**Hand-over after the visit to the science-kit buyer**

The customer supplies school kits and museum shops. They want a solar-powered beetle toy that shows children sunlight turning into movement. Schools refuse batteries, so sunlight must be the only supply. It should go when the sun reaches it and stop in the shade, with nothing to switch on.

What they asked for:

- **Look:** a gold scarab with six long black insect legs. It should move like an insect, not roll like a car. The solar cell must stay visible, but safe from scratching fingers and sand.
- **Movement:** head first on a smooth table, at least 100 mm in half a minute. Some wandering is fine.
- **Light:** it must run in full sun (100,000 lux), in hazy sun of 70,000 lux, and with the sun 50 degrees high whichever way the toy faces.
- **Heat:** it will sit on sunny window sills and must still run with its inside at 50 °C.
- **Size:** it goes into their existing blister, so at most 70 mm long, 45 mm wide and 28 mm high over everything.
- **Mass:** at most 10 g.
- **Safety:** EN 71-1. After falls from 850 mm nothing may come off or loose, and children must not be able to open it without tools.

Volume is 200,000 a year. The price they named leaves us a factory cost of about 1.20 US dollars, packed.

Our side: we are a plastic toy moulder. The toolroom builds tools that open straight and allows a slide or two only where nothing else will do. Assembly is by hand at benches, so every extra piece or fiddly step costs us 200,000 times over.

---

## What the sun has to pay for

The cell must fit on a beetle's back inside a 45 mm width, so I have about 2 cm² of silicon. One junction of that size gives about 0.5 V and 60 mA in full sun, or 54 mA behind a clear cover that passes nine tenths.

The hard cases are hazy sun and low sun. At 70,000 lux the current is 0.7 × 54 = 38 mA. The cell will lie on a back that slopes 9° toward the tail. With the sun 50° high and dead ahead, it strikes 49° off square: 54 × cos 49° = 35 mA. Whatever moves the toy must therefore run on about 30 mA at 0.5 V, which is 15 mW.

## Shake or step

| Choice | Option | At the brief's limits | Verdict |
|---|---|---|---|
| Movement | Geared, hinged legs | 5,000 rpm down to 2 steps a second is about 40:1: several gears, shafts and six hinges | Too many pieces to fit by hand |
| | Driven wheels | Few pieces | Rolls like a car |
| | Off-centre weight and swept feet | One turning unit, no hinges | Chosen |
| Supply | Three junctions in series | 1.5 V, but a third of the current, 18 mA; more cutting and soldering | Costs more for the same power |
| | One junction | 0.5 V, 54 mA | Chosen, with a low-voltage winding |
| Weight | Steel | 0.25 g, 0.065 N at 5,000 rpm | At best balances the toy's weight; 0.043 N with a hot cell |
| | Tungsten alloy | 0.55 g, 0.145 N | Chosen |

Cost and looks settle the first two choices.

## Motor against weight

The toy should weigh about 7 g, or 0.069 N. The half-round weight has a 2.5 mm radius, is 3 mm long, and has its centre 0.96 mm off the shaft. At 5,000 rpm it pulls 0.00055 × 0.00096 × 524² = 0.145 N, about twice the toy's weight. The feet are unloaded once in each turn.

The motor is a 4 × 8 mm coreless can with a 5 ohm winding that gives 0.67 mN m per ampere.

- **Running:** 30 mA gives 0.020 mN m.
- **Starting:** lifting the weight takes 0.55 g × 9.81 × 0.96 mm = 0.005 mN m, plus friction. The cell's 54 mA gives 0.036 mN m.
- **Hot cell:** at 55 °C I expect about 0.435 V. Then (0.435 − 0.15) / 0.00067 = 425 rad/s, about 4,070 rpm, which still gives 0.095 N. A toy at the full 10 g weighs 0.098 N and would stay down, so I keep well below that limit.

A usual 3 V winding, even one good for 12,000 rpm, turns at no more than 2,000 rpm on 0.5 V and pulls only 0.023 N. The motor's own bearings carry the weight, so the toy needs no other bearing.

## Feet that push one way

Two rows of five rubber feet stand 12.2 mm apart, at 6 mm pitch. Each is 2 mm thick, curves back on a 13 mm radius and leans 36° at its tip. Pressed down, it bends backward; released, it springs forward. Each carries about 7 mN at rest.

Ten separate feet would mean two million insertions a year. They hang instead from one rubber frame, which also carries the hind legs. The front and middle legs form a second moulding, so that its tool can part flat without slides. The six long legs are for show. The hind tips stay about 2.6 mm above the floor.

## Two half-shells that trap the rubber

Shell and belly meet on one flat seam, which rises 5.5° toward the tail. Each tool then parts flat and opens straight.

Four 2 mm pegs on the belly press into hexagon sockets 0.08 mm smaller across the flats. The flats grip, and the corners take the displaced plastic, so the bosses don't split. Screws would add pieces and time. The same pegs locate both rubber mouldings, which the shell squeezes by 0.2 mm.

The pegs reach 3.5 mm into their sockets. The lead-ins take 0.6 mm of that, so 2.9 mm grips. With a reach of 2.8 mm only 2.2 mm would grip, and I estimate 100 N for that after creep. The squeezed rubber pushes back with 18 N, which would leave 82 N against the 90 N pull of EN 71-1, and a child could pull the shell off. The longer grip gives 100 × 2.9/2.2 = 132 N, which leaves 114 N.

## Getting a wired motor inside

Soldering inside a lacquered ABS body invites burns. Motor and cell are therefore soldered and tried on the bench, then go in together. The floor of the cell's seat has a 9 × 14 mm hatch. Motor and weight are 12 mm long and 5 mm across, so they pass with room for a gripper.

Two saddles take the can. Their jaws stand straight, 3.95 mm apart, because jaws closing over the can would be undercuts. They locate it but can't hold it in a fall. If the toy stops within 0.5 mm, the 1.1 g motor pulls 0.0011 × 9.81 × 850/0.5 = 18 N, against perhaps 3 N of friction. A bead of hot melt over the can, filling the 4 mm between the saddles, does the holding. The weight clears the nearer saddle by 1.4 mm.

The two leads are 22 mm long. They rise in a loop to the cell's pads, and a spot of glue at the brush cap relieves them.

## Cell and cover

The bought module is 23 × 16.2 mm and sits in a seat 23.6 × 16.5 mm. The hatch leaves a ledge up to 3.75 mm wide on each side for a spot of hot melt.

The clear dome carries on the curve of the back. Four 1.48 mm pins hold it in 1.4 mm hexagons. I choose polycarbonate over acrylic because the pins stay under strain and the toy will be dropped.

## Pieces

At 20 s a shot, a single cavity makes 200,000 in about 1,100 hours. Moulding suits every piece we make.

| Piece | Material | Process | What it asks of the shape |
|---|---|---|---|
| Belly | ABS, gold lacquer | Injection moulding | Flat parting; foot slots straight through; fits masked |
| Shell | ABS, gold lacquer | Injection moulding | Groove flanks at 50° to the skin; upper flank of each eye hollow drafted 3° |
| Dome | PC, clear | Injection moulding, polished tool | Pins parallel to the draw |
| Leg carrier | TPE, black | Injection moulding, two slides | Each row of feet lies in one plane |
| Fore legs | TPE, black | Injection moulding | All centre lines at one height |
| Motor with weight and leads | Steel, copper, tungsten alloy | Bought | |
| Cell module | Silicon, laminate, epoxy | Bought | |

## Order at the bench

1. Lay the belly in a nest and lower the leg carrier, feet through the slots.
2. Lay the fore legs over the front peg.
3. Press the shell home. No wire is inside yet.
4. Stand the cell before the hatch, press the motor into its saddles and add the hot melt, keeping the bush clean.
5. Swing the cell down onto its glue.
6. Press in the dome and try the toy under a lamp.

There is no service. The toy is closed for good.

## Check against the brief

| Target | Verdict |
|---|---|
| 70 × 45 × 28 mm | Met: about 63.5 × 40 × 24.5 mm over legs and dome |
| 10 g | Met by estimate: about 7 g, to be weighed |
| Sunlight only, stops in shade | Met: no battery or switch |
| Gold scarab, six black legs, visible and covered cell | Met |
| Runs in full sun, at 70,000 lux and with the sun 50° high | Current met: 54, 38 and 35 mA against 30; speed to be tested |
| Runs at 50 °C inside | Force met by estimate: 0.095 N at 55 °C against 0.069 N; glue to be tested warm |
| 100 mm in half a minute, head first | To be tested; the hardness of the feet, about Shore A 70, sets it |
| EN 71-1, falls from 850 mm | To be tested, above all the motor's bead and the dome's pins |
| No opening without tools | Met by estimate at the seam: 132 N for the four pegs after creep, less 18 N from the squeezed rubber, so 114 N against the 90 N pull of EN 71-1. That and the dome, with an estimated 100 N for its four pins, are to be tested |
| 1.20 dollars | Not costed; served by one junction, no gears, no screws and two rubber mouldings |

Trade-offs I accept:

- Below roughly 55,000 lux the toy slows and then stops.
- It drifts, and it can't pull anything.
- Beside the cell's seat, the wall to each side pin hole is only 0.5 mm thick. The hole is round and free there, and grips only lower down.
- The soft long legs may take a set in the pack.

design.py (build123d, millimetres) builds the pieces and their assembly, and ends with product, the parts list, where each made piece names the folder of its shop programs. Its other words: bodies: what moves as one, the first standing still; joins: how the copies of a body hold; joints: a tree, each at 0 in the pose drawn; cables: drawn only; order: each copy with the way it comes from, and how far; show: about six seconds of the product at work; limbs: a latch, tab or flap that bends as part of its piece; yearly: how many are made in a year; spec: the ratings, loads, sizes and flows of such a product; turn: leaves its place by turning; drives: what moves each axis.

FILE: design.py
"""Solar beetle: a solar cell runs a vibration motor, and ten rear-swept feet turn the shaking into a walk.

The mouldings share one frame: the origin at the nose, y toward the tail, z = 0 on the seam between shell and belly.
"""

import math
from bisect import bisect
from functools import cache

from build123d import *


# Stance
NOSE_HEIGHT = 8.5  # the seam above the floor, at the nose
STANCE = 5.5  # the seam rises toward the tail, degrees

# Skin: y, half width at the seam, height of the back, its fullness (0.5 is an ellipse), depth of the belly
LENGTH = 50
ROWS = [
    (0, 0, 0, 0.75, 0),
    (0.5, 2.5, 1.6, 0.75, 1.1),
    (2, 4.3, 3.6, 0.76, 2.1),
    (5.5, 6.8, 6.9, 0.8, 3.2),
    (10, 9.3, 9.5, 0.87, 4),
    (15, 11.7, 11.4, 0.92, 4.7),
    (21, 13.9, 12.7, 0.86, 5.8),
    (28, 15.2, 12.9, 0.68, 7.2),
    (35, 15, 11.8, 0.5, 7.8),
    (41, 13.4, 9.7, 0.37, 6.9),
    (46, 10.1, 6.4, 0.29, 4.7),
    (49, 5.3, 3.1, 0.24, 2.3),
    (LENGTH, 0, 0, 0.22, 0),
]
BACK_LEAN, BELLY_LEAN = 3.5, 12  # the walls lean in from the seam, degrees
BACK_SHOULDER, BELLY_SHOULDER = 0.6, 0.5  # how far up a section keeps its lean
BELLY_FULLNESS = 0.53  # the underside
# The fine grain under the gold lacquer is an etch on the tool; the skin is drawn smooth
WALL = 1.1
DRAFT = 0.6  # on pegs, sockets and ribs, degrees
LEAD_IN, ROOT_R = 0.3, 0.25
GRIP = 0.08  # every pressed peg and pin is so much thicker than its hexagon socket is across flats
TIP_ROOM = 0.3  # beyond each of their tips

# Half-lap along the seam
LAP_INSET, LAP_HEIGHT, LAP_PLAY = 0.55, 0.35, 0.15

# Grooves. Across the back: y at even steps from the seam to the crown
GROOVE_WIDTH = 0.5
GROOVE_FLANK = 50  # the flanks meet the skin at this angle, so that they leave the tool
HEAD_LINE = (5.8, 6, 6.1)
THORAX_LINE = (13.5, 13.6, 14, 14.7, 16.3, 17.4)
HEAD_START, THORAX_START, SEGMENT_START = 0.03, 0.04, 0.01  # from the seam, as a share of the arch
SHIELD_LINE = [(3.15, 16.8), (3.1, 18.1), (2.75, 19.5), (2, 21.1), (0, 22.2)]  # x, y; it runs on over the dome
SHIELD_WIDTH, SHIELD_END = 0.45, 20  # under the dome it runs out on the land
SEGMENTS, FIRST_SEGMENT_Y, SEGMENT_PITCH, SEGMENT_WIDTH = 3, 35.2, 5.4, 0.3  # fine lines across the belly

# Eyes: a low lens in an oval hollow, whose upper flank is drafted from the tool's pull
EYE_X, EYE_Y, EYE_WIDTH, EYE_HEIGHT = 4.35, 4.45, 1.7, 3
EYE_GROOVE, EYE_DEPTH, EYE_RISE = 0.1, 0.28, 0.08  # the floor round the lens; floor and crown from the skin at the eye's middle
EYE_DRAFT = 3

# The cusp in the shell's rim, and the belly's tab that stands in it
CUSP = [(9.4, 0), (12.2, 1.2), (13.5, 2.5), (16, 1.2), (19.2, 0)]  # y, z
TAB = [(9.8, 13.4), (10.8, 12.55), (12.15, 15.4), (9.9, 14.6)]  # x, y
TAB_DROP, TAB_LEAN, TAB_R, TAB_PLAY = 0.6, 5, 0.3, 0.2

# The flat land on the back, with the cell's seat
LAND_Y, LAND_Z, LAND_TILT = 33, 8.55, 14.5
SEAT_LENGTH, SEAT_WIDTH, SEAT_R = 23.6, 16.5, 7.2  # under its lead-in
SEAT_DEPTH, SEAT_FLOOR = 1.45, 0.9
HATCH_WIDTH, HATCH_FROM, HATCH_TO, HATCH_R = 9, 22.5, 36.5, 2  # in the seat's floor: the wired motor and a gripper pass through it

# Dome
DOME_WALL, DOME_SKIRT = 1.1, 0.4
DOME_PINS = [(0, 19.95, 2.4), (9.6, 33.9, 2.2), (-9.6, 33.9, 2.2), (0, 46.2, 2.2)]  # x, y, diameter of the socket's countersunk mouth
PIN_SOCKET, PIN_DEPTH, PIN_BOSS_D = 1.4, 3.6, 3.4  # across the socket's flats, the pin's depth in it, the boss round it
PIN_GUIDE_D, PIN_ROOT_PLAY = 1.65, 0.2  # beside the seat the socket is round and free, so that it grips only in its boss; play in its mouth

# Long legs: x, y and diameter along the centre line. Front and middle leg are one rod, bent round the tab
FORE_Z = 0.2
FORE_LEG = [(11, -6.9, 0.45), (12.2, -3.4, 0.75), (12.9, 0.2, 1.05), (13, 3.2, 1.2), (12.6, 6.5, 1.35), (11.5, 9.6, 1.4),
            (10.1, 11.7, 1.45), (8.9, 13, 1.45), (8.6, 14.2, 1.45), (9.4, 15.3, 1.45), (10.8, 15.8, 1.45), (12.4, 16.4, 1.45),
            (14.4, 18.2, 1.45), (16.2, 22, 1.45), (17.6, 26.6, 1.3), (18.2, 31, 1.05), (18.3, 37.5, 0.7)]
HIND_LEG = [(10.5, 26.6, 0.8), (12.2, 27.9, 1.5), (13.7, 29, 1.6), (15.2, 30.2, 1.6), (16.4, 31.6, 1.55), (17.1, 33.6, 1.5),
            (17.5, 37, 1.45), (18, 40.6, 1.35), (18.6, 44.6, 1.15), (19.2, 48.6, 0.95), (19.5, 55.2, 0.7)]
HIND_KNEE, HIND_DROOP = 30.3, 22  # behind this y the hind legs slope down from the seam, degrees
NOTCH_PLAY = 0.05  # round each leg where it passes the wall

# Feet: two rows of five
FEET, FOOT_X, FOOT_PITCH, FIRST_FOOT_Y = 5, 6.1, 6, 12
FOOT_D, FOOT_BEND_R, FOOT_LEAN = 2, 13, 36  # lean at the tip, from the vertical
FOOT_PLAY = 0.3  # in the belly's slots
QUIVER, FOOT_FLEX = 3, 4  # how far the shaking bends long legs and feet, degrees

# Webs of the two rubber mouldings, and what clamps them
WEB, SQUEEZE = 1, 0.2
RAIL_WIDTH, FRAME_FROM, FRAME_TO, FRAME_BAR = 2.6, 10.7, 42.2, 5
BRIDGE_WIDTH, EYE_OUTER, COLLAR = 3.6, 4.8, 0.6  # collars rise from the frame to meet the shell
GATE_PIP = (3.4, 1.2, 0.4)  # on the bridge: x, diameter, height
PEG_D, PEG_REACH, PEG_PLAY, SOCKET_D = 2, 3.5, 0.1, 3.8  # peg, its depth in the socket, play in the rubber eyes, boss
FRONT_PEG, SIDE_PEG, REAR_PEG = (0, 13.9), (9.2, 26.2), (0, 39.7)
SOCKET_TOPS = (9.4, 7.1, 4)  # front, side and rear sockets are cored up to here
RIB, SHOULDER_SPAN, REST_SPAN, PRESSER_D = 0.8, 3.2, 2.2, 1.6

# Vibration motor: the common 4 x 8 coreless can with a half-round weight
MOTOR_D, MOTOR_LENGTH, MOTOR_CAP, CAP_D, SHAFT_D = 4, 8, 1.2, 3.9, 0.7
WEIGHT_R, WEIGHT_LENGTH, WEIGHT_HUB, WEIGHT_GAP = 2.5, 3, 1.6, 0.8
MOTOR_Y, MOTOR_Z = 31.5, -0.5  # the middle of the can's front face
SADDLES = (1, 5.8)  # from that face; a gripper's fingers fit between the two
CRADLE_WALL, CRADLE_RISE = 1.5, 1.3  # the saddles' jaws, whose faces anchor the bead of hot melt over the can
CRADLE_GRIP, GLUE_PLAY = 0.05, 0.15  # on the can's diameter: between the saddles' jaws, and in their round beds
TERMINAL_X, LEAD_D = 0.9, 0.5
LOOP_X, LOOP_Y, LOOP_R = 3, 16.5, 3.2  # the leads' slack, which lets the cell stand on edge while the motor goes in
CAN_EDGE_R, BUSH_D, BUSH_HEIGHT, SHAFT_PLAY = 0.3, 1.4, 0.3, 0.04

# Solar cell module, along the land from its middle
CELL_LENGTH, CELL_WIDTH, CELL_R = 23, 16.2, 7
BACKING, WAFER, FOIL = 0.8, 0.2, 0.08  # thicknesses
WAFER_LENGTH, WAFER_WIDTH, WAFER_Y, WAFER_CORNER = 17, 12.4, 1.3, 1.4
FINGERS, FINGER_PITCH, FINGER_WIDTH, FINGER_LENGTH = 7, 1.65, 0.1, 16
RIBBON_Y, RIBBON_WIDTH = -6.5, 0.9
BEAD = [(0, 0), (0.4, 0.35), (0.75, 1.1), (1.1, 2.3), (1.3, 3.8)]  # the epoxy coat: height, inset
PAD_X, PAD_Y, PAD_SIZE = 2, -9, 2.4  # near the front edge, about which the cell swings
FOLD_Y = 20.8  # the cell swings down into its seat about this line of the land

# Sizes that follow from these
POSE = Location((0, 0, NOSE_HEIGHT), (STANCE, 0, 0))
LAND = Plane((0, LAND_Y, LAND_Z), x_dir=(1, 0, 0), z_dir=Vector(0, 0, 1).rotate(Axis.X, -LAND_TILT))
CARRIER_Z = FORE_Z - WEB
CARRIER_TOP, CARRIER_BOTTOM, BRIDGE_TOP = CARRIER_Z + WEB / 2, CARRIER_Z - WEB / 2, FORE_Z + WEB / 2
COLLAR_TOP = CARRIER_TOP + COLLAR
FOOT_YS = [FIRST_FOOT_Y + k * FOOT_PITCH for k in range(FEET)]
FOOT_ARC = FOOT_LEAN - STANCE
FOOT_SWEEP = FOOT_BEND_R * (1 - math.cos(math.radians(FOOT_ARC)))
REST_YS = [y + (FOOT_PITCH + FOOT_SWEEP) / 2 for y in FOOT_YS[:-1]]
PEGS = [(*FRONT_PEG, BRIDGE_TOP - SQUEEZE, SOCKET_TOPS[0]),  # x, y, mouth and top of its socket
        *[(side * SIDE_PEG[0], SIDE_PEG[1], COLLAR_TOP - SQUEEZE, SOCKET_TOPS[1]) for side in (1, -1)],
        (*REAR_PEG, COLLAR_TOP - SQUEEZE, SOCKET_TOPS[2])]
PRESSERS = [(REST_YS[0], BRIDGE_TOP - SQUEEZE), (REST_YS[-1], COLLAR_TOP - SQUEEZE)]  # y, tip: each stands over a rest
CELL_PLACE = LAND.location * Location((0, (SEAT_DEPTH - BACKING / 2) * math.tan(math.radians(LAND_TILT)), -SEAT_DEPTH))
MOTOR_PLACE = Location((0, MOTOR_Y, MOTOR_Z), (-90, 0, 0))
CAP_Y = MOTOR_Y - MOTOR_LENGTH
PIN_BOSS_DEPTH = PIN_DEPTH + TIP_ROOM + SEAT_FLOOR
BEYOND = 20  # further than any wall: tools run out to here
BELOW = (Align.CENTER, Align.CENTER, Align.MAX)
ABOVE = (Align.CENTER, Align.CENTER, Align.MIN)


def faired(knots, values):
    """A batten through the values: gives the value at any place between the knots."""
    steps = [b - a for a, b in zip(knots, knots[1:])]
    slopes = [(b - a) / step for a, b, step in zip(values, values[1:], steps)]
    bends = [0] * len(knots)
    for _ in range(40):
        for i in range(1, len(knots) - 1):
            bends[i] = (3 * (slopes[i] - slopes[i - 1]) - (steps[i - 1] * bends[i - 1] + steps[i] * bends[i + 1]) / 2) / (steps[i - 1] + steps[i])

    def value(place):
        i = min(max(bisect(knots, place) - 1, 0), len(steps) - 1)
        run = place - knots[i]
        return values[i] + run * (slopes[i] - (steps[i] - run) * (bends[i] * (2 - run / steps[i]) + bends[i + 1] * (1 + run / steps[i])) / 6)

    return value


def guide(column):
    """One column of the rows as a function of y, round at the nose and at the tail."""
    turn = lambda y: math.acos(min(max(1 - 2 * y / LENGTH, -1), 1))
    batten = faired([turn(row[0]) for row in ROWS], [row[column] for row in ROWS])
    return lambda y: batten(turn(y))


HALF_WIDTH, BACK_HEIGHT, BACK_FULLNESS, BELLY_DEPTH = (guide(column) for column in (1, 2, 3, 4))


def inset(line, y, wall):
    """A guide line moved inward by a wall."""
    return min(line(y + wall * math.sin(math.radians(a))) - wall * math.cos(math.radians(a)) for a in range(-90, 91))


def stations(wall, count=33):
    """Places along the body, closer together toward its round ends."""
    return [LENGTH / 2 - (LENGTH / 2 - wall) * math.cos(math.radians(3 + 174 * k / (count - 1))) for k in range(count)]


def arch(y, side, wall=0):
    """The section of the back (side 1) or the belly (side -1) at y, from seam to seam."""
    line, fullness, shoulder, lean = (BACK_HEIGHT, BACK_FULLNESS(y), BACK_SHOULDER, BACK_LEAN) if side > 0 else (BELLY_DEPTH, BELLY_FULLNESS, BELLY_SHOULDER, BELLY_LEAN)
    half, high = inset(HALF_WIDTH, y, wall), inset(line, y, wall)
    poles = [(half, 0), (half - shoulder * high * math.tan(math.radians(lean)), shoulder * high), (fullness * half, (1.6 - shoulder / 2) * high)]
    return Edge.make_bezier(*[(x, y, side * z) for x, z in poles + [(-x, z) for x, z in poles[::-1]]])


@cache
def form(side, wall=0):
    """The solid back or belly. With a wall: the room inside it, which runs on past the seam."""
    sections = []
    for y in stations(wall):
        bow = arch(y, side, wall)
        past = Vector(0, 0, -side * BEYOND / 4)
        corners = [bow @ 1, bow @ 1 + past, bow @ 0 + past, bow @ 0] if wall else [bow @ 1, bow @ 0]
        sections.append(Face(Wire([bow, *[Edge.make_line(a, b) for a, b in zip(corners, corners[1:])]])))
    with BuildPart() as body:
        loft(sections)
    return body.part


def seam_outline(wall):
    """The outline at the seam, moved inward by a wall."""
    flank = [(inset(HALF_WIDTH, y, wall), y) for y in stations(wall, 25)[1:-1]]
    with BuildSketch() as outline:
        with BuildLine():
            Spline((0, wall), *flank, (0, LENGTH - wall), *[(-x, y) for x, y in flank[::-1]], periodic=True)
        make_face()
    return outline.sketch


def on_back(x, y):
    """The point of the back over x, y."""
    bow, low, high = arch(y, 1), 0, 1
    for _ in range(20):
        middle = (low + high) / 2
        low, high = (middle, high) if (bow @ middle).X > x else (low, middle)
    return bow @ middle


def outward(point, side=1):
    """The direction square to the skin of the back or the belly."""
    return form(side).faces().filter_by(GeomType.PLANE, reverse=True).sort_by(SortBy.AREA)[-1].normal_at(point)


def groove(points, width, side=1):
    """The round cutter of a groove through points of the back or the belly; its middle rides above the skin."""
    radius = width / 2 / math.sin(math.radians(GROOVE_FLANK))
    path = Edge.make_spline([p + outward(p, side) * radius * math.cos(math.radians(GROOVE_FLANK)) for p in points])
    with BuildPart() as cutter:
        with BuildSketch(Plane(path @ 0, x_dir=(path % 0).cross(outward(points[0], side)).cross(path % 0), z_dir=path % 0)):
            Circle(radius)
        sweep(path=path)
    return cutter.part


def across(line, start, side=1):
    """Points of a groove that crosses the back or the belly; start: how far from the seam it begins, as a share of the arch."""
    ys = line + line[-2::-1]
    batten = faired([k / (len(ys) - 1) for k in range(len(ys))], ys)
    shares = [start + (1 - 2 * start) * k / 24 for k in range(25)]
    return [Vector(arch(batten(share), side).geom_adaptor().Value(share)) for share in shares]


def shield_points(count):
    """The arch behind the thorax, which the shell begins and the dome carries on."""
    plan = Edge.make_spline([(x, y, 0) for x, y in SHIELD_LINE + [(-x, y) for x, y in SHIELD_LINE[-2::-1]]])
    return [on_back(p.X, p.Y) for p in plan.positions([k / count for k in range(count + 1)])]


def shield_stub():
    """The left end of that arch on the shell, from the thorax groove onto the land."""
    return groove([Vector(p.X, p.Y, min(p.Z, land_z(p.Y))) for p in shield_points(22) if p.X > 0 and p.Y < SHIELD_END], SHIELD_WIDTH)


def eye_floor():
    """The floor of the left eye's hollow: x level, y up the skin."""
    centre = on_back(EYE_X, EYE_Y)
    normal = outward(centre)
    return Plane(centre, x_dir=Vector(0, 0, 1).cross(normal), z_dir=normal).offset(-EYE_DEPTH)


def eye_hollow():
    """It opens upward: the lower flank stands square to the skin, and the upper one leans back past the pull."""
    floor = eye_floor()
    spread = WALL / 2 * math.tan(math.radians(floor.z_dir.get_angle(Vector(0, 0, 1)) + EYE_DRAFT))
    with BuildPart() as hollow:
        with BuildSketch(floor):
            Ellipse(EYE_WIDTH / 2 + EYE_GROOVE, EYE_HEIGHT / 2 + EYE_GROOVE)
        with BuildSketch(floor.offset(WALL / 2)):
            with Locations((0, spread / 2)):
                Ellipse(EYE_WIDTH / 2 + EYE_GROOVE + spread / 3, EYE_HEIGHT / 2 + EYE_GROOVE + spread / 2)
        loft()
    return hollow.part


def eye_lens():
    """An arc along the eye, swung about an axis under the floor."""
    floor, crown = eye_floor(), EYE_DEPTH + EYE_RISE
    sunk = ((EYE_WIDTH / 2) ** 2 - crown ** 2) / (2 * crown)
    with BuildPart() as lens:
        with BuildSketch(Plane(floor.origin, x_dir=floor.y_dir, z_dir=floor.x_dir)):
            with BuildLine():
                ThreePointArc((-EYE_HEIGHT / 2, 0), (0, crown), (EYE_HEIGHT / 2, 0))
                Polyline((EYE_HEIGHT / 2, 0), (EYE_HEIGHT / 2, -sunk), (-EYE_HEIGHT / 2, -sunk), (-EYE_HEIGHT / 2, 0))
            make_face()
        revolve(axis=Axis(floor.offset(-sunk).origin, floor.y_dir))
        split(bisect_by=floor, keep=Keep.TOP)
    return lens.part


def both_sides(part):
    return [part, part.mirror(Plane.YZ)]


def hind_z(y):
    return CARRIER_Z - max(y - HIND_KNEE, 0) * math.tan(math.radians(HIND_DROOP))


def rod(rows, height, play=0, first=0, last=-1, tips=()):
    """A round, tapering leg through its rows, or its stretch from row first to row last. height: z at a given y; tips: the ends that are rounded."""
    runs = [0]
    for a, b in zip(rows, rows[1:]):
        runs.append(runs[-1] + math.dist(a[:2], b[:2]))
    x, y, d = (faired(runs, [row[k] for row in rows]) for k in range(3))
    z = faired(runs, [height(row[1]) for row in rows])
    centre = lambda run: Vector(x(run), y(run), z(run))
    count = round((runs[last] - runs[first]) / 0.9)
    rings = []
    for k in range(count + 1):
        run = runs[first] + (runs[last] - runs[first]) * k / count
        ahead = (centre(run + 0.01) - centre(run - 0.01)).normalized()
        rings.append((Plane(centre(run), x_dir=ahead.cross(Vector(0, 0, 1)).cross(ahead), z_dir=ahead), d(run) / 2 + play))
    with BuildPart() as leg:
        loft([Face(Wire.make_circle(radius, plane)) for plane, radius in rings])
        for end in tips:
            plane, radius = rings[end]
            add(Solid.make_sphere(radius, plane, *((0, 90) if end else (-90, 0))))
    return leg.part


@cache
def fore_notches():
    """The way of the front and middle legs through the wall."""
    return both_sides(rod(FORE_LEG, lambda y: FORE_Z, NOTCH_PLAY, 4, 13))


def cusp(drop=0):
    """The pointed opening in both flanks, as a prism across the body."""
    points = [(y, z - drop) for y, z in CUSP]
    with BuildPart() as prism:
        with BuildSketch(Plane.YZ):
            with BuildLine():
                ThreePointArc(*points[:3])
                ThreePointArc(*points[2:])
                Polyline(points[-1], (points[-1][0] + WALL, -WALL), (points[0][0] - WALL, -WALL), points[0])
            make_face()
        extrude(amount=BEYOND, both=True)
    return prism.part


def land_z(y):
    return LAND_Z - (y - LAND_Y) * math.tan(math.radians(LAND_TILT))


def post(x, y, z, d, length, lead_in=0, straight=0):
    """A drafted post that is d across at its free end z; length runs from there toward its root, up or down. straight: the stretch that grips, without draft."""
    way = math.copysign(1, length)
    root = d / 2 + (abs(length) - straight) * math.tan(math.radians(DRAFT))
    tip = [(d / 2 - lead_in, z), *[(d / 2, z + way * run) for run in (lead_in, straight) if run]]
    with BuildPart() as pin:
        with BuildSketch(Plane.XZ):
            with BuildLine():
                Polyline((0, z), *tip, (root, z + length), (0, z + length), close=True)
            make_face()
        revolve(axis=Axis.Z)
    return pin.part.moved(Location((x, y, 0)))


def hex_socket(x, y, z, flats, length):
    """From z upward. A round peg bites into the six flats, and the corners take what it pushes aside, so the boss doesn't split."""
    with BuildPart() as socket:
        with BuildSketch(Plane.XY.offset(z)):
            with Locations((x, y)):
                RegularPolygon(flats / 2, 6, major_radius=False, rotation=30)
        extrude(amount=length)
    return socket.part


def on_land(x, y):
    return Plane((x, y, land_z(y)), x_dir=LAND.x_dir, z_dir=LAND.z_dir)


def countersink(x, y, d):
    """A right-angled cone that is d across on the land."""
    with BuildPart() as cone:
        with Locations(on_land(x, y)):
            Cone(d / 6, d / 2, d / 3, align=BELOW)
    return cone.part


@cache
def shell_skin():
    """The outside of the shell: the back with its land, seat, grooves and eyes, and the four blind sockets of the dome's pins."""
    grooves = [groove(across(HEAD_LINE, HEAD_START), GROOVE_WIDTH), groove(across(THORAX_LINE, THORAX_START), GROOVE_WIDTH), *both_sides(shield_stub()), *both_sides(eye_hollow())]
    lenses = both_sides(eye_lens())
    with BuildPart() as skin:
        add(form(1))
        split(bisect_by=LAND, keep=Keep.BOTTOM)
        with BuildSketch(LAND):
            RectangleRounded(SEAT_WIDTH, SEAT_LENGTH, SEAT_R)
        extrude(amount=SEAT_DEPTH / math.cos(math.radians(LAND_TILT)), dir=(0, 0, -1), mode=Mode.SUBTRACT)
        chamfer(skin.faces().filter_by(LAND).sort_by(Axis(LAND.origin, LAND.z_dir))[-1].inner_wires()[0].edges(), LEAD_IN)
        for cutter in grooves:
            add(cutter, mode=Mode.SUBTRACT)
        add(lenses)
        for x, y, d in DOME_PINS:
            add(countersink(x, y, d), mode=Mode.SUBTRACT)
            add(post(x, y, land_z(y) - SEAT_DEPTH - LEAD_IN / 2, PIN_GUIDE_D, BEYOND, LEAD_IN), mode=Mode.SUBTRACT)
            add(hex_socket(x, y, land_z(y) - PIN_DEPTH - TIP_ROOM, PIN_SOCKET, PIN_DEPTH), mode=Mode.SUBTRACT)
    return skin.part


@cache
def shell_room():
    """The inside of the shell: its hollow round four sockets, four pressers and the pins' bosses, the lap, the leg openings and the hatch."""
    ceiling = LAND.offset(-SEAT_DEPTH - SEAT_FLOOR)
    taper = 2 * math.tan(math.radians(DRAFT))
    flats = PEG_D - GRIP
    with BuildPart() as room:
        add(form(1, WALL))
        split(bisect_by=ceiling, keep=Keep.BOTTOM)
        extrude(seam_outline(LAP_INSET), amount=LAP_HEIGHT + LAP_PLAY, both=True)
        add(cusp())
        add(fore_notches())
        for x, y, mouth, _ in PEGS:
            add(post(x, y, mouth, SOCKET_D, BEYOND), mode=Mode.SUBTRACT)
        for y, tip in PRESSERS:
            add(both_sides(post(FOOT_X, y, tip, PRESSER_D, BEYOND)), mode=Mode.SUBTRACT)
        for flank in room.faces().filter_by(GeomType.CONE):
            fillet([edge for edge in flank.edges() if min((edge @ 0).Z, (edge @ 1).Z) > CUSP[2][1]], ROOT_R)
        for x, y, _ in DOME_PINS:
            add(post(x, y, land_z(y) - PIN_BOSS_DEPTH, PIN_BOSS_D, BEYOND), mode=Mode.SUBTRACT)
        for (x, y, _), turn in zip(DOME_PINS[1:], (0, 180, 90)):  # a rib ties each boss at the sides and the tail to the wall
            with BuildSketch(Plane.XY.offset(land_z(y) - PIN_BOSS_DEPTH + LEAD_IN)):
                with Locations((x, y)):
                    Rectangle(2 * PIN_BOSS_D, RIB, rotation=turn, align=(Align.MIN, Align.CENTER))
            extrude(amount=PIN_BOSS_DEPTH, taper=-DRAFT, mode=Mode.SUBTRACT)
        for x, y, mouth, top in PEGS:  # the sockets, each with a lead-in, and cored out above the peg
            add(hex_socket(x, y, mouth, flats, PEG_REACH + TIP_ROOM))
            add(post(x, y, top, flats - GRIP - (top - mouth) * taper, mouth - top))
            with Locations((x, y, mouth)):
                Cone(PEG_D / 2 + LEAD_IN, PEG_D / 2 - LEAD_IN, 2 * LEAD_IN, align=ABOVE)
        with BuildSketch():
            with Locations((0, (HATCH_FROM + HATCH_TO) / 2)):
                RectangleRounded(HATCH_WIDTH, HATCH_TO - HATCH_FROM, HATCH_R)
        extrude(amount=BEYOND)
    return room.part


@cache
def make_shell():
    with BuildPart() as shell:
        add(shell_skin())
        add(shell_room(), mode=Mode.SUBTRACT)
    return shell.part


@cache
def belly_hull():
    """The belly before it is hollowed: the boat with its segment lines, the lip of the half-lap, the two tabs, and stock for what rises above the seam."""
    lines = [groove(across((FIRST_SEGMENT_Y + k * SEGMENT_PITCH,) * 2, SEGMENT_START, -1), SEGMENT_WIDTH, -1) for k in range(SEGMENTS)]
    with BuildPart() as tab:
        for z, lean in ((-TAB_DROP, 2 * TAB_LEAN), (0, 0), (CUSP[2][1], TAB_LEAN)):
            with BuildSketch(Plane.XY.offset(z)) as plan:
                Polygon(*TAB, align=None)
                offset(amount=-abs(z) * math.tan(math.radians(lean)), kind=Kind.INTERSECTION)
                fillet(plan.vertices(), TAB_R)
        loft(ruled=True)
        add(cusp(TAB_PLAY), mode=Mode.INTERSECT)
    with BuildPart() as lip:
        extrude(seam_outline(LAP_INSET + LAP_PLAY), amount=LAP_HEIGHT)
        with Locations((0, (CUSP[0][0] + CUSP[-1][0]) / 2, 0)):
            Box(2 * BEYOND, CUSP[-1][0] - CUSP[0][0], BEYOND, mode=Mode.SUBTRACT)
    with BuildPart() as hull:
        add(form(-1))
        add(lines, mode=Mode.SUBTRACT)
        add(lip.part)
        add(both_sides(tab.part))
        with BuildSketch():
            with Locations([peg[:2] for peg in PEGS]):
                Circle(SOCKET_D / 2)
            with Locations((0, MOTOR_Y - MOTOR_LENGTH / 2)):
                Rectangle(2 * MOTOR_D, MOTOR_LENGTH)
        extrude(amount=BRIDGE_TOP + PEG_REACH)
    return hull.part


@cache
def belly_openings():
    """Ten slots that the curved feet pass straight through, and the notches of the six legs."""
    (x0, y0, _), (x1, y1, d) = HIND_LEG[2:4]
    with BuildPart() as hind:
        with BuildSketch(Plane((x1, y1, CARRIER_Z), x_dir=(0, 0, 1), z_dir=(x1 - x0, y1 - y0, 0))):
            with Locations((d, 0)):
                SlotCenterToCenter(2 * d, d + 2 * NOTCH_PLAY)
        extrude(amount=2 * d, both=True)
    with BuildPart() as openings:
        with BuildSketch():
            with Locations([(side * FOOT_X, y + FOOT_SWEEP / 2) for side in (1, -1) for y in FOOT_YS]):
                SlotCenterToCenter(FOOT_SWEEP, FOOT_D + 2 * FOOT_PLAY, rotation=90)
        extrude(amount=-BEYOND)
        add(both_sides(hind.part))
        add(fore_notches())
    return openings.part


def cradle():
    """Two saddles whose jaws grip the motor's can, a stop behind its brush cap, under the leads, and a spine that ties the three."""
    depth = max(row[4] for row in ROWS)
    top, jaws, bed = MOTOR_Z + CRADLE_RISE, MOTOR_D - CRADLE_GRIP, MOTOR_D + GLUE_PLAY
    stop_y, front_y = CAP_Y - (RIB + GLUE_PLAY) / 2, MOTOR_Y - SADDLES[0]
    with BuildPart() as ribs:
        with BuildSketch(Plane.XY.offset(MOTOR_Z - LEAD_D)):
            with Locations((0, stop_y)):
                Rectangle(MOTOR_D, RIB)
        extrude(amount=-depth, taper=-DRAFT)
        chamfer(ribs.edges().group_by(Axis.Z)[-1].sort_by(Axis.Y)[-1], LEAD_IN)
        with BuildSketch(Plane.XY.offset(top)):
            with Locations([(0, MOTOR_Y - back) for back in SADDLES]):
                Rectangle(MOTOR_D + 2 * CRADLE_WALL, RIB)
        extrude(amount=-depth - top, taper=-DRAFT)
        with BuildSketch(Plane.XZ.offset(-CAP_Y)):  # the can's seat, with a lead-in
            with Locations((0, MOTOR_Z)):
                Circle(bed / 2)
                Rectangle(jaws, 2 * bed, mode=Mode.INTERSECT)
                Rectangle(jaws, CRADLE_RISE, align=(Align.CENTER, Align.MIN))
            with Locations((0, top)):
                Trapezoid(jaws + 2 * LEAD_IN, LEAD_IN, 45, rotation=180, align=(Align.CENTER, Align.MIN))
        extrude(amount=-MOTOR_LENGTH, mode=Mode.SUBTRACT)
        with BuildSketch(Plane.XY.offset(MOTOR_Z - bed / 2 - LEAD_IN)):
            with Locations((0, (stop_y + front_y) / 2)):
                Rectangle(RIB, front_y - stop_y)
        extrude(amount=-depth, taper=-DRAFT)
    return ribs.part


@cache
def belly_fittings():
    """What stands on the belly's floor: four pegs with ribbed shoulders, the rests under the rails and the motor's cradle."""
    depth = max(row[4] for row in ROWS)
    with BuildPart() as fittings:
        add(cradle())
        for x, y, mouth, _ in PEGS:
            add(post(x, y, mouth + PEG_REACH, PEG_D, -depth - mouth - PEG_REACH, LEAD_IN, PEG_REACH))
        for turn in (0, 90):
            with BuildSketch(Plane.XY.offset(CARRIER_BOTTOM)):
                with Locations([peg[:2] for peg in PEGS]):
                    Rectangle(SHOULDER_SPAN, RIB, rotation=turn)
            extrude(amount=-depth, taper=-DRAFT)
        with BuildSketch(Plane.XY.offset(CARRIER_BOTTOM)):
            with Locations([(side * FOOT_X, y) for side in (1, -1) for y in REST_YS]):
                Rectangle(REST_SPAN, RIB)
        extrude(amount=-depth, taper=-DRAFT)
    return fittings.part


@cache
def belly_room():
    """The hollow of the belly round its fittings, whose roots are rounded."""
    with BuildPart() as room:
        add(form(-1, WALL))
        add(belly_fittings(), mode=Mode.SUBTRACT)
        floor = max(room.faces(), key=lambda face: len(face.inner_wires()))
        fillet([edge for root in floor.inner_wires() for edge in root.edges()], ROOT_R)
    return room.part


@cache
def make_belly():
    with BuildPart() as belly:
        add(belly_hull())
        add(belly_room(), mode=Mode.SUBTRACT)
        add(belly_openings(), mode=Mode.SUBTRACT)
    return belly.part


@cache
def dome_cap():
    """The outside of the dome: the curve of the back carried on over the land, on a low skirt."""
    lift = Location((0, 0, DOME_SKIRT))
    with BuildPart() as cap:
        add(form(1))
        split(bisect_by=LAND, keep=Keep.TOP)
        extrude(cap.faces().filter_by(GeomType.PLANE).sort_by(SortBy.AREA)[-1], amount=BEYOND, dir=(0, 0, 1), mode=Mode.REPLACE)
        add(form(1).moved(lift), mode=Mode.INTERSECT)
        add(groove(shield_points(16), SHIELD_WIDTH).moved(lift), mode=Mode.SUBTRACT)
    return cap.part


@cache
def dome_room():
    return form(1, DOME_WALL).moved(Location((0, 0, DOME_SKIRT)))


@cache
def dome_pins():
    """Four press pins, each with a lead-in, on a thick root that tapers into the socket's mouth."""
    with BuildPart() as pins:
        for x, y, _ in DOME_PINS:
            with Locations((x, y, land_z(y) - PIN_DEPTH)):
                Cylinder((PIN_SOCKET + GRIP) / 2, BEYOND, align=ABOVE)
        chamfer(pins.faces().filter_by(Plane.XY).filter_by(lambda face: face.normal_at().Z < 0).edges(), LEAD_IN)
        for x, y, d in DOME_PINS:
            add(countersink(x, y, d - PIN_ROOT_PLAY))
            with BuildSketch(on_land(x, y)):
                Circle((d - PIN_ROOT_PLAY) / 2)
            extrude(amount=BEYOND, dir=(0, 0, 1))
        add(form(1, DOME_WALL / 4).moved(Location((0, 0, DOME_SKIRT))), mode=Mode.INTERSECT)
    return pins.part


@cache
def make_dome():
    with BuildPart() as dome:
        add(dome_cap())
        add(dome_room(), mode=Mode.SUBTRACT)
        add(dome_pins())
    return dome.part


@cache
def make_fore_legs():
    """The front and middle legs of both sides, on a bridge that sits on the front peg and has an ear under each front presser."""
    pair = rod(FORE_LEG, lambda y: FORE_Z, tips=(0, -1))
    span = 2 * min(row[0] for row in FORE_LEG)
    with BuildPart() as legs:
        with BuildSketch(Plane.XY.offset(FORE_Z)):
            with Locations(FRONT_PEG):
                SlotOverall(span + WEB / 2, BRIDGE_WIDTH)
                Circle(EYE_OUTER / 2)
                Circle((PEG_D + 2 * PEG_PLAY) / 2, mode=Mode.SUBTRACT)
            with Locations([(side * FOOT_X, PRESSERS[0][0] - WEB / 2) for side in (1, -1)]):
                SlotCenterToCenter(WEB, REST_SPAN, rotation=90)
        extrude(amount=WEB / 2, both=True)
        with Locations((GATE_PIP[0], FRONT_PEG[1], BRIDGE_TOP)):
            Cylinder(GATE_PIP[1] / 2, GATE_PIP[2], align=ABOVE)
        add(both_sides(pair))
    return legs.part


def foot(y):
    """One foot under the left rail: straight at first, then swept back to a ball end that stands on the floor."""
    stance = math.radians(STANCE)
    tip_z = (FOOT_D / 2 - NOSE_HEIGHT - (y + FOOT_SWEEP) * math.sin(stance)) / math.cos(stance)
    knee = (y, tip_z + FOOT_BEND_R * math.sin(math.radians(FOOT_ARC)))
    with BuildPart() as peg:
        with BuildLine(Plane.YZ.offset(FOOT_X)):
            Line((y, CARRIER_Z), knee)
            CenterArc((y + FOOT_BEND_R, knee[1]), FOOT_BEND_R, 180, FOOT_ARC + math.degrees(FOOT_D / 2 / FOOT_BEND_R))
        with BuildSketch(Plane.XY.offset(CARRIER_Z)):
            with Locations((FOOT_X, y)):
                Circle(FOOT_D / 2)
        sweep()
        fillet(peg.faces().filter_by(GeomType.PLANE).sort_by(Axis.Z)[0].edges(), 0.47 * FOOT_D)
    return peg.part


@cache
def make_leg_carrier():
    """A flat frame with the ten feet under its rails and the two hind legs."""
    width, length = 2 * FOOT_X + RAIL_WIDTH, FRAME_TO - FRAME_FROM
    ear = SIDE_PEG[0] + (WEB - width) / 2
    with BuildPart() as carrier:
        with BuildSketch(Plane.XY.offset(CARRIER_Z)):
            with Locations((0, FRAME_FROM + length / 2)):
                RectangleRounded(width, length, RAIL_WIDTH / 2)
                RectangleRounded(width - 2 * RAIL_WIDTH, length - 2 * FRAME_BAR, RAIL_WIDTH / 2, mode=Mode.SUBTRACT)
            with Locations([(side * (width + ear) / 2, SIDE_PEG[1]) for side in (1, -1)]):  # the ears stand straight out from the rails
                SlotCenterToCenter(ear, EYE_OUTER)
            with Locations([peg[:2] for peg in PEGS]):
                Circle((PEG_D + 2 * PEG_PLAY) / 2, mode=Mode.SUBTRACT)
        extrude(amount=WEB / 2, both=True)
        with BuildSketch(Plane.XY.offset(CARRIER_TOP)):
            with Locations([peg[:2] for peg in PEGS[1:]]):
                Circle(SOCKET_D / 2)
                Circle((PEG_D + 2 * PEG_PLAY) / 2, mode=Mode.SUBTRACT)
            with Locations([(side * FOOT_X, PRESSERS[1][0]) for side in (1, -1)]):
                Circle(REST_SPAN / 2)
        extrude(amount=COLLAR)
        for y in FOOT_YS:
            add(both_sides(foot(y)))
        add(both_sides(rod(HIND_LEG, hind_z, tips=(-1,))))
    return carrier.part


def make_motor_can():
    with BuildPart() as can:
        Cylinder(MOTOR_D / 2, MOTOR_LENGTH - MOTOR_CAP, align=BELOW)
        fillet(can.edges().group_by(Axis.Z)[-1], CAN_EDGE_R)
        Cylinder(BUSH_D / 2, BUSH_HEIGHT, align=ABOVE)
        Cylinder((SHAFT_D + SHAFT_PLAY) / 2, 2 * (MOTOR_LENGTH - 1.5 * MOTOR_CAP), mode=Mode.SUBTRACT)
    return can.part


def make_motor_cap():
    """The brush cap, from which the two leads leave."""
    with BuildPart() as cap:
        with Locations((0, 0, -MOTOR_LENGTH)):
            Cylinder(CAP_D / 2, MOTOR_CAP, align=ABOVE)
        chamfer(cap.edges().group_by(Axis.Z)[0], CAN_EDGE_R / 2)
    return cap.part


def make_motor_shaft():
    with BuildPart() as shaft:
        with Locations((0, 0, WEIGHT_GAP + WEIGHT_LENGTH + LEAD_IN / 2)):
            Cylinder(SHAFT_D / 2, WEIGHT_GAP + WEIGHT_LENGTH + MOTOR_LENGTH - 1.5 * MOTOR_CAP, align=BELOW)
        chamfer(shaft.edges().group_by(Axis.Z)[-1], 0.1)
    return shaft.part


def make_motor_weight():
    with BuildPart() as weight:
        with BuildSketch(Plane.XY.offset(WEIGHT_GAP)):
            Circle(WEIGHT_R)
            split(bisect_by=Plane.XZ, keep=Keep.BOTTOM)
            Circle(WEIGHT_HUB / 2)
            Circle(SHAFT_D / 2, mode=Mode.SUBTRACT)
        extrude(amount=WEIGHT_LENGTH)
    return weight.part


@cache
def make_cell_wafer():
    with BuildPart() as wafer:
        with BuildSketch(Plane.XY.offset(BACKING)) as plan:
            with Locations((0, WAFER_Y)):
                Rectangle(WAFER_WIDTH, WAFER_LENGTH)
            chamfer(plan.vertices().group_by(Axis.Y)[-1], WAFER_CORNER)
        extrude(amount=WAFER)
    return wafer.part


@cache
def make_cell_grid():
    """The minus side: collector lines, the ribbon across them, and its tail through the backing to a solder pad."""
    tail_x = WAFER_WIDTH / 2 + 2 * FOIL
    with BuildPart() as grid:
        with BuildSketch(Plane.XY.offset(BACKING + WAFER)):
            with Locations((0, RIBBON_Y)):
                Rectangle(2 * tail_x, RIBBON_WIDTH)
                with GridLocations(FINGER_PITCH, 0, FINGERS, 1):
                    Rectangle(FINGER_WIDTH, FINGER_LENGTH, align=(Align.CENTER, Align.MIN))
        extrude(amount=FOIL)
        with Locations((-tail_x, RIBBON_Y, 0)):
            Box(FOIL, RIBBON_WIDTH, BACKING + WAFER, align=(Align.MIN, Align.CENTER, Align.MIN))
        with BuildSketch():
            with Locations((-tail_x, RIBBON_Y)):
                Rectangle(tail_x - PAD_X, RIBBON_WIDTH, align=(Align.MIN, Align.CENTER))
            with Locations((-PAD_X, PAD_Y)):
                Rectangle(PAD_SIZE, PAD_SIZE)
                Rectangle(RIBBON_WIDTH, RIBBON_Y - PAD_Y, align=(Align.CENTER, Align.MIN))
        extrude(amount=FOIL)
    return grid.part


@cache
def make_cell_contact():
    """The plus side: a solder pad, plated through to the wafer's back."""
    with BuildPart() as contact:
        with Locations((PAD_X, PAD_Y, 0)):
            Box(PAD_SIZE, PAD_SIZE, FOIL, align=ABOVE)
            Box(RIBBON_WIDTH / 2, RIBBON_Y - PAD_Y, FOIL, align=(Align.CENTER, Align.MIN, Align.MIN))
        with Locations((PAD_X, RIBBON_Y, BACKING)):
            Cylinder(RIBBON_WIDTH / 2, BACKING, align=BELOW)
            Box(PAD_SIZE, PAD_SIZE / 2, FOIL, align=BELOW)
    return contact.part


def make_cell_backing():
    with BuildPart() as backing:
        with BuildSketch():
            RectangleRounded(CELL_WIDTH, CELL_LENGTH, CELL_R)
        extrude(amount=BACKING)
        add([make_cell_grid(), make_cell_contact()], mode=Mode.SUBTRACT)
    return backing.part


def make_cell_coat():
    with BuildPart() as coat:
        for height, step in BEAD:
            with BuildSketch(Plane.XY.offset(BACKING + height)):
                RectangleRounded(CELL_WIDTH - 2 * step, CELL_LENGTH - 2 * step, CELL_R - step)
        loft()
        add([make_cell_wafer(), make_cell_grid()], mode=Mode.SUBTRACT)
    return coat.part


if __name__ == "__main__":
    assembly = Compound(children=[
        POSE * make_belly(),  # Belly-1
        POSE * make_shell(),  # Shell-1
        POSE * make_dome(),  # Dome-1
        POSE * make_leg_carrier(),  # Leg carrier-1
        POSE * make_fore_legs(),  # Fore legs-1
        POSE * MOTOR_PLACE * make_motor_can(),  # Motor can-1
        POSE * MOTOR_PLACE * make_motor_cap(),  # Motor cap-1
        POSE * MOTOR_PLACE * make_motor_shaft(),  # Motor shaft-1
        POSE * MOTOR_PLACE * make_motor_weight(),  # Motor weight-1
        POSE * CELL_PLACE * make_cell_backing(),  # Cell backing-1
        POSE * CELL_PLACE * make_cell_wafer(),  # Cell wafer-1
        POSE * CELL_PLACE * make_cell_grid(),  # Cell grid-1
        POSE * CELL_PLACE * make_cell_contact(),  # Cell contact-1
        POSE * CELL_PLACE * make_cell_coat(),  # Cell coat-1
    ])


def at(x, y, z, place=Location()):
    """A point of the body, or of a unit placed in it, as the toy stands."""
    return list((POSE * place * Location((x, y, z))).position)


def way(x, y, z, place=Location()):
    return [a - b for a, b in zip(at(x, y, z, place), at(0, 0, 0, place))]


def lead(side, finish):
    """From the brush cap over the cradle's stop, where a spot of glue relieves it, in a slack loop up through the hatch to a pad."""
    return {"d": LEAD_D, "finish": finish, "through": [
        ["body", at(side * TERMINAL_X, CAP_Y, MOTOR_Z), way(0, -1, 0)],
        ["body", at(side * LOOP_X, LOOP_Y, MOTOR_Z + LOOP_R), way(0, 0, 1)],
        ["body", at(side * LOOP_X, LOOP_Y + LOOP_R, MOTOR_Z + 2 * LOOP_R), way(0, 1, 0)],
        ["body", at(side * PAD_X, PAD_Y, 0, CELL_PLACE), way(0, 0, 1, CELL_PLACE)]]}


def long_leg(name, piece, side, row, z, box):
    """A long leg quivers up and down about the place where it leaves the body."""
    (x0, y0), (x1, y1) = box
    return {"name": name, "of": piece, "box": [[min(side * x0, side * x1), y0, -BEYOND], [max(side * x0, side * x1), y1, BEYOND]],
            "at": at(side * row[0], row[1], z), "axis": [1, 0, 0], "range": [-QUIVER, QUIVER]}


def short_foot(name, side, y):
    """A foot bends backward under the rail when the weight presses it down."""
    return {"name": name, "of": "Leg carrier-1", "box": [[side * FOOT_X - FOOT_D, y - FOOT_D, -BEYOND], [side * FOOT_X + FOOT_D, y + FOOT_PITCH - FOOT_D, CARRIER_BOTTOM - LEAD_IN]],
            "at": at(side * FOOT_X, y, CARRIER_BOTTOM - LEAD_IN), "axis": [1, 0, 0], "range": [0, FOOT_FLEX]}


SIDES = {"left": 1, "right": -1}
REACH = HIND_LEG[-1][1] + WALL
LONG_LEGS = [leg for word, side in SIDES.items() for leg in (
    long_leg(f"{word} front leg", "Fore legs-1", side, FORE_LEG[5], FORE_Z, ((FOOT_X, -BEYOND), (BEYOND, FORE_LEG[5][1]))),
    long_leg(f"{word} middle leg", "Fore legs-1", side, FORE_LEG[12], FORE_Z, ((FOOT_X, FORE_LEG[12][1]), (BEYOND, REACH))),
    long_leg(f"{word} hind leg", "Leg carrier-1", side, HIND_LEG[4], hind_z(HIND_LEG[4][1]), ((HIND_LEG[2][0], HIND_LEG[4][1]), (BEYOND + WALL, REACH))))]
SHORT_FEET = [short_foot(f"{word} foot {k}", side, y) for word, side in SIDES.items() for k, y in enumerate(FOOT_YS, 1)]


def shake(half_turns):
    """Half a turn of the weight: going down it bends the feet, going up it lets them spring forward; the long legs quiver in turn."""
    down = half_turns % 2 == 0
    legs = {leg["name"]: QUIVER * (-1) ** (half_turns + k) for k, leg in enumerate(LONG_LEGS)}
    feet = {peg["name"]: FOOT_FLEX * down for peg in SHORT_FEET}
    return {"move": {"motor": 180 * half_turns, **legs, **feet}, "seconds": 0.25, "steady": True}


MOTOR = "coreless vibration motor 4 x 8 with R2.5 weight and 22 mm leads, 0.5 V 30 mA, 5000 rpm"
CELL = "solar cell module 23 x 16, monocrystalline under epoxy, 0.5 V 60 mA"
GOLD, BLACK = "#d9a850 metallic paint", "black rubber"
UP = way(0, 0, 1)
MOTOR_COPIES = ["Motor can-1", "Motor cap-1", "Motor shaft-1", "Motor weight-1"]
CELL_COPIES = ["Cell backing-1", "Cell wafer-1", "Cell grid-1", "Cell contact-1", "Cell coat-1"]

product = {
    "name": "Solar beetle",
    "yearly": 200000,
    "pieces": {
        "Belly": {"folder": "belly", "material": "ABS", "finish": GOLD},
        "Shell": {"folder": "shell", "material": "ABS", "finish": GOLD},
        "Dome": {"folder": "dome", "material": "PC", "finish": "clear"},  # UV-stabilised: it faces the sun
        "Leg carrier": {"folder": "leg_carrier", "material": "TPE", "finish": BLACK},  # about Shore A 70: the feet's spring sets the pace
        "Fore legs": {"folder": "fore_legs", "material": "TPE", "finish": BLACK},
        "Motor can": {"bought": MOTOR, "material": "steel, nickel plated", "finish": "nickel", "grams": 0.48},
        "Motor cap": {"bought": MOTOR, "material": "PA6", "finish": "blue plastic", "grams": 0.04},
        "Motor shaft": {"bought": MOTOR, "material": "stainless steel", "finish": "steel", "grams": 0.03},
        "Motor weight": {"bought": MOTOR, "material": "tungsten alloy", "finish": "steel", "grams": 0.55},
        "Cell backing": {"bought": CELL, "material": "phenolic laminate", "finish": "#060607 plastic", "grams": 0.38},
        "Cell wafer": {"bought": CELL, "material": "silicon", "finish": "#07080f plastic", "grams": 0.1},  # an anti-reflection film
        "Cell grid": {"bought": CELL, "material": "tinned copper", "finish": "tinned", "grams": 0.02},
        "Cell contact": {"bought": CELL, "material": "tinned copper", "finish": "tinned", "grams": 0.01},
        "Cell coat": {"bought": CELL, "material": "epoxy", "finish": "clear", "grams": 0.38},
    },
    "bodies": {"body": ["Belly-1"], "rotor": ["Motor shaft-1", "Motor weight-1"]},
    "joins": [
        ["Belly-1", "Shell-1", "press"],  # four pegs, home when the rims meet; after creep they hold about 132 N, against 18 N from the clamped rubber
        ["Dome-1", "Shell-1", "press"],  # four pins, home when the skirt meets the land; after creep they hold about 100 N
        ["Cell backing-1", "Shell-1", "glue"],  # two spots of hot melt on the seat's floor
        ["Motor can-1", "Belly-1", "glue"],  # the saddles grip it; hot melt over the can and down both its sides, from saddle to saddle and as wide as they are, straps it in; the bush stays clean
    ],
    "joints": [{"name": "motor", "type": "hinge", "on": "body", "moves": "rotor", "at": at(0, 0, 0, MOTOR_PLACE), "axis": way(0, 1, 0)}],
    "limbs": LONG_LEGS + SHORT_FEET,
    # Direct drive, 0.67 mN m an ampere. 0.55 g at 0.96 mm off the axis pulls 0.145 N at 5000 rpm, nearly twice the toy's weight,
    # and still 0.095 N when a cell at 55 C gives only 0.435 V (4070 rpm). It starts on 14 mA; the cell's current limits the peak torque.
    "drives": [{"joint": "motor", "by": ["Motor can-1", "Motor shaft-1"], "rated": 0.00002, "peak": 0.000036, "speed": 30000}],
    # One rail: the cell, 0.5 V and 60 mA in full sun, 54 mA under the dome, and 32 mA at 60,000 lux or with the sun 45 degrees high on the worst heading.
    # The red lead runs from its plus pad to the motor (5 ohms, 30 mA), the blue one back to its minus pad, both 32 AWG and soldered.
    # They are 22 mm long: the upright cell needs 19, and from their glue spot it would take 24 to reach the weight.
    # There is no driver, switch, sensor or brake: shade stops the toy.
    "cables": [lead(1, "red plastic"), lead(-1, "blue plastic")],
    "order": [
        {"put": ["Belly-1"]},
        {"put": ["Leg carrier-1"], "from": UP, "travel": 20},
        {"put": ["Fore legs-1"], "from": UP, "travel": 12},
        {"put": ["Shell-1"], "from": UP, "travel": 15},  # pressed home, with no wire inside yet
        # Motor and cell come as one unit, soldered in a jig and tried under a lamp. One hand holds the cell on its front edge, before the hatch,
        # while the other presses the motor through the hatch into its saddles. The can gets its bead of hot melt, and the leads a spot over cap and stop; then the cell swings down.
        {"put": MOTOR_COPIES, "from": UP, "travel": 15},
        {"put": CELL_COPIES, "turn": {"at": at(0, FOLD_Y, land_z(FOLD_Y)), "axis": [1, 0, 0], "angle": 90 + LAND_TILT}, "from": UP, "travel": 0.5},
        {"put": ["Dome-1"], "from": UP, "travel": 15},
    ],
    "show": [shake(half_turns) for half_turns in range(1, 25)],
    "spec": {"grams": 7, "volts": 0.5, "watts": 0.015},
}
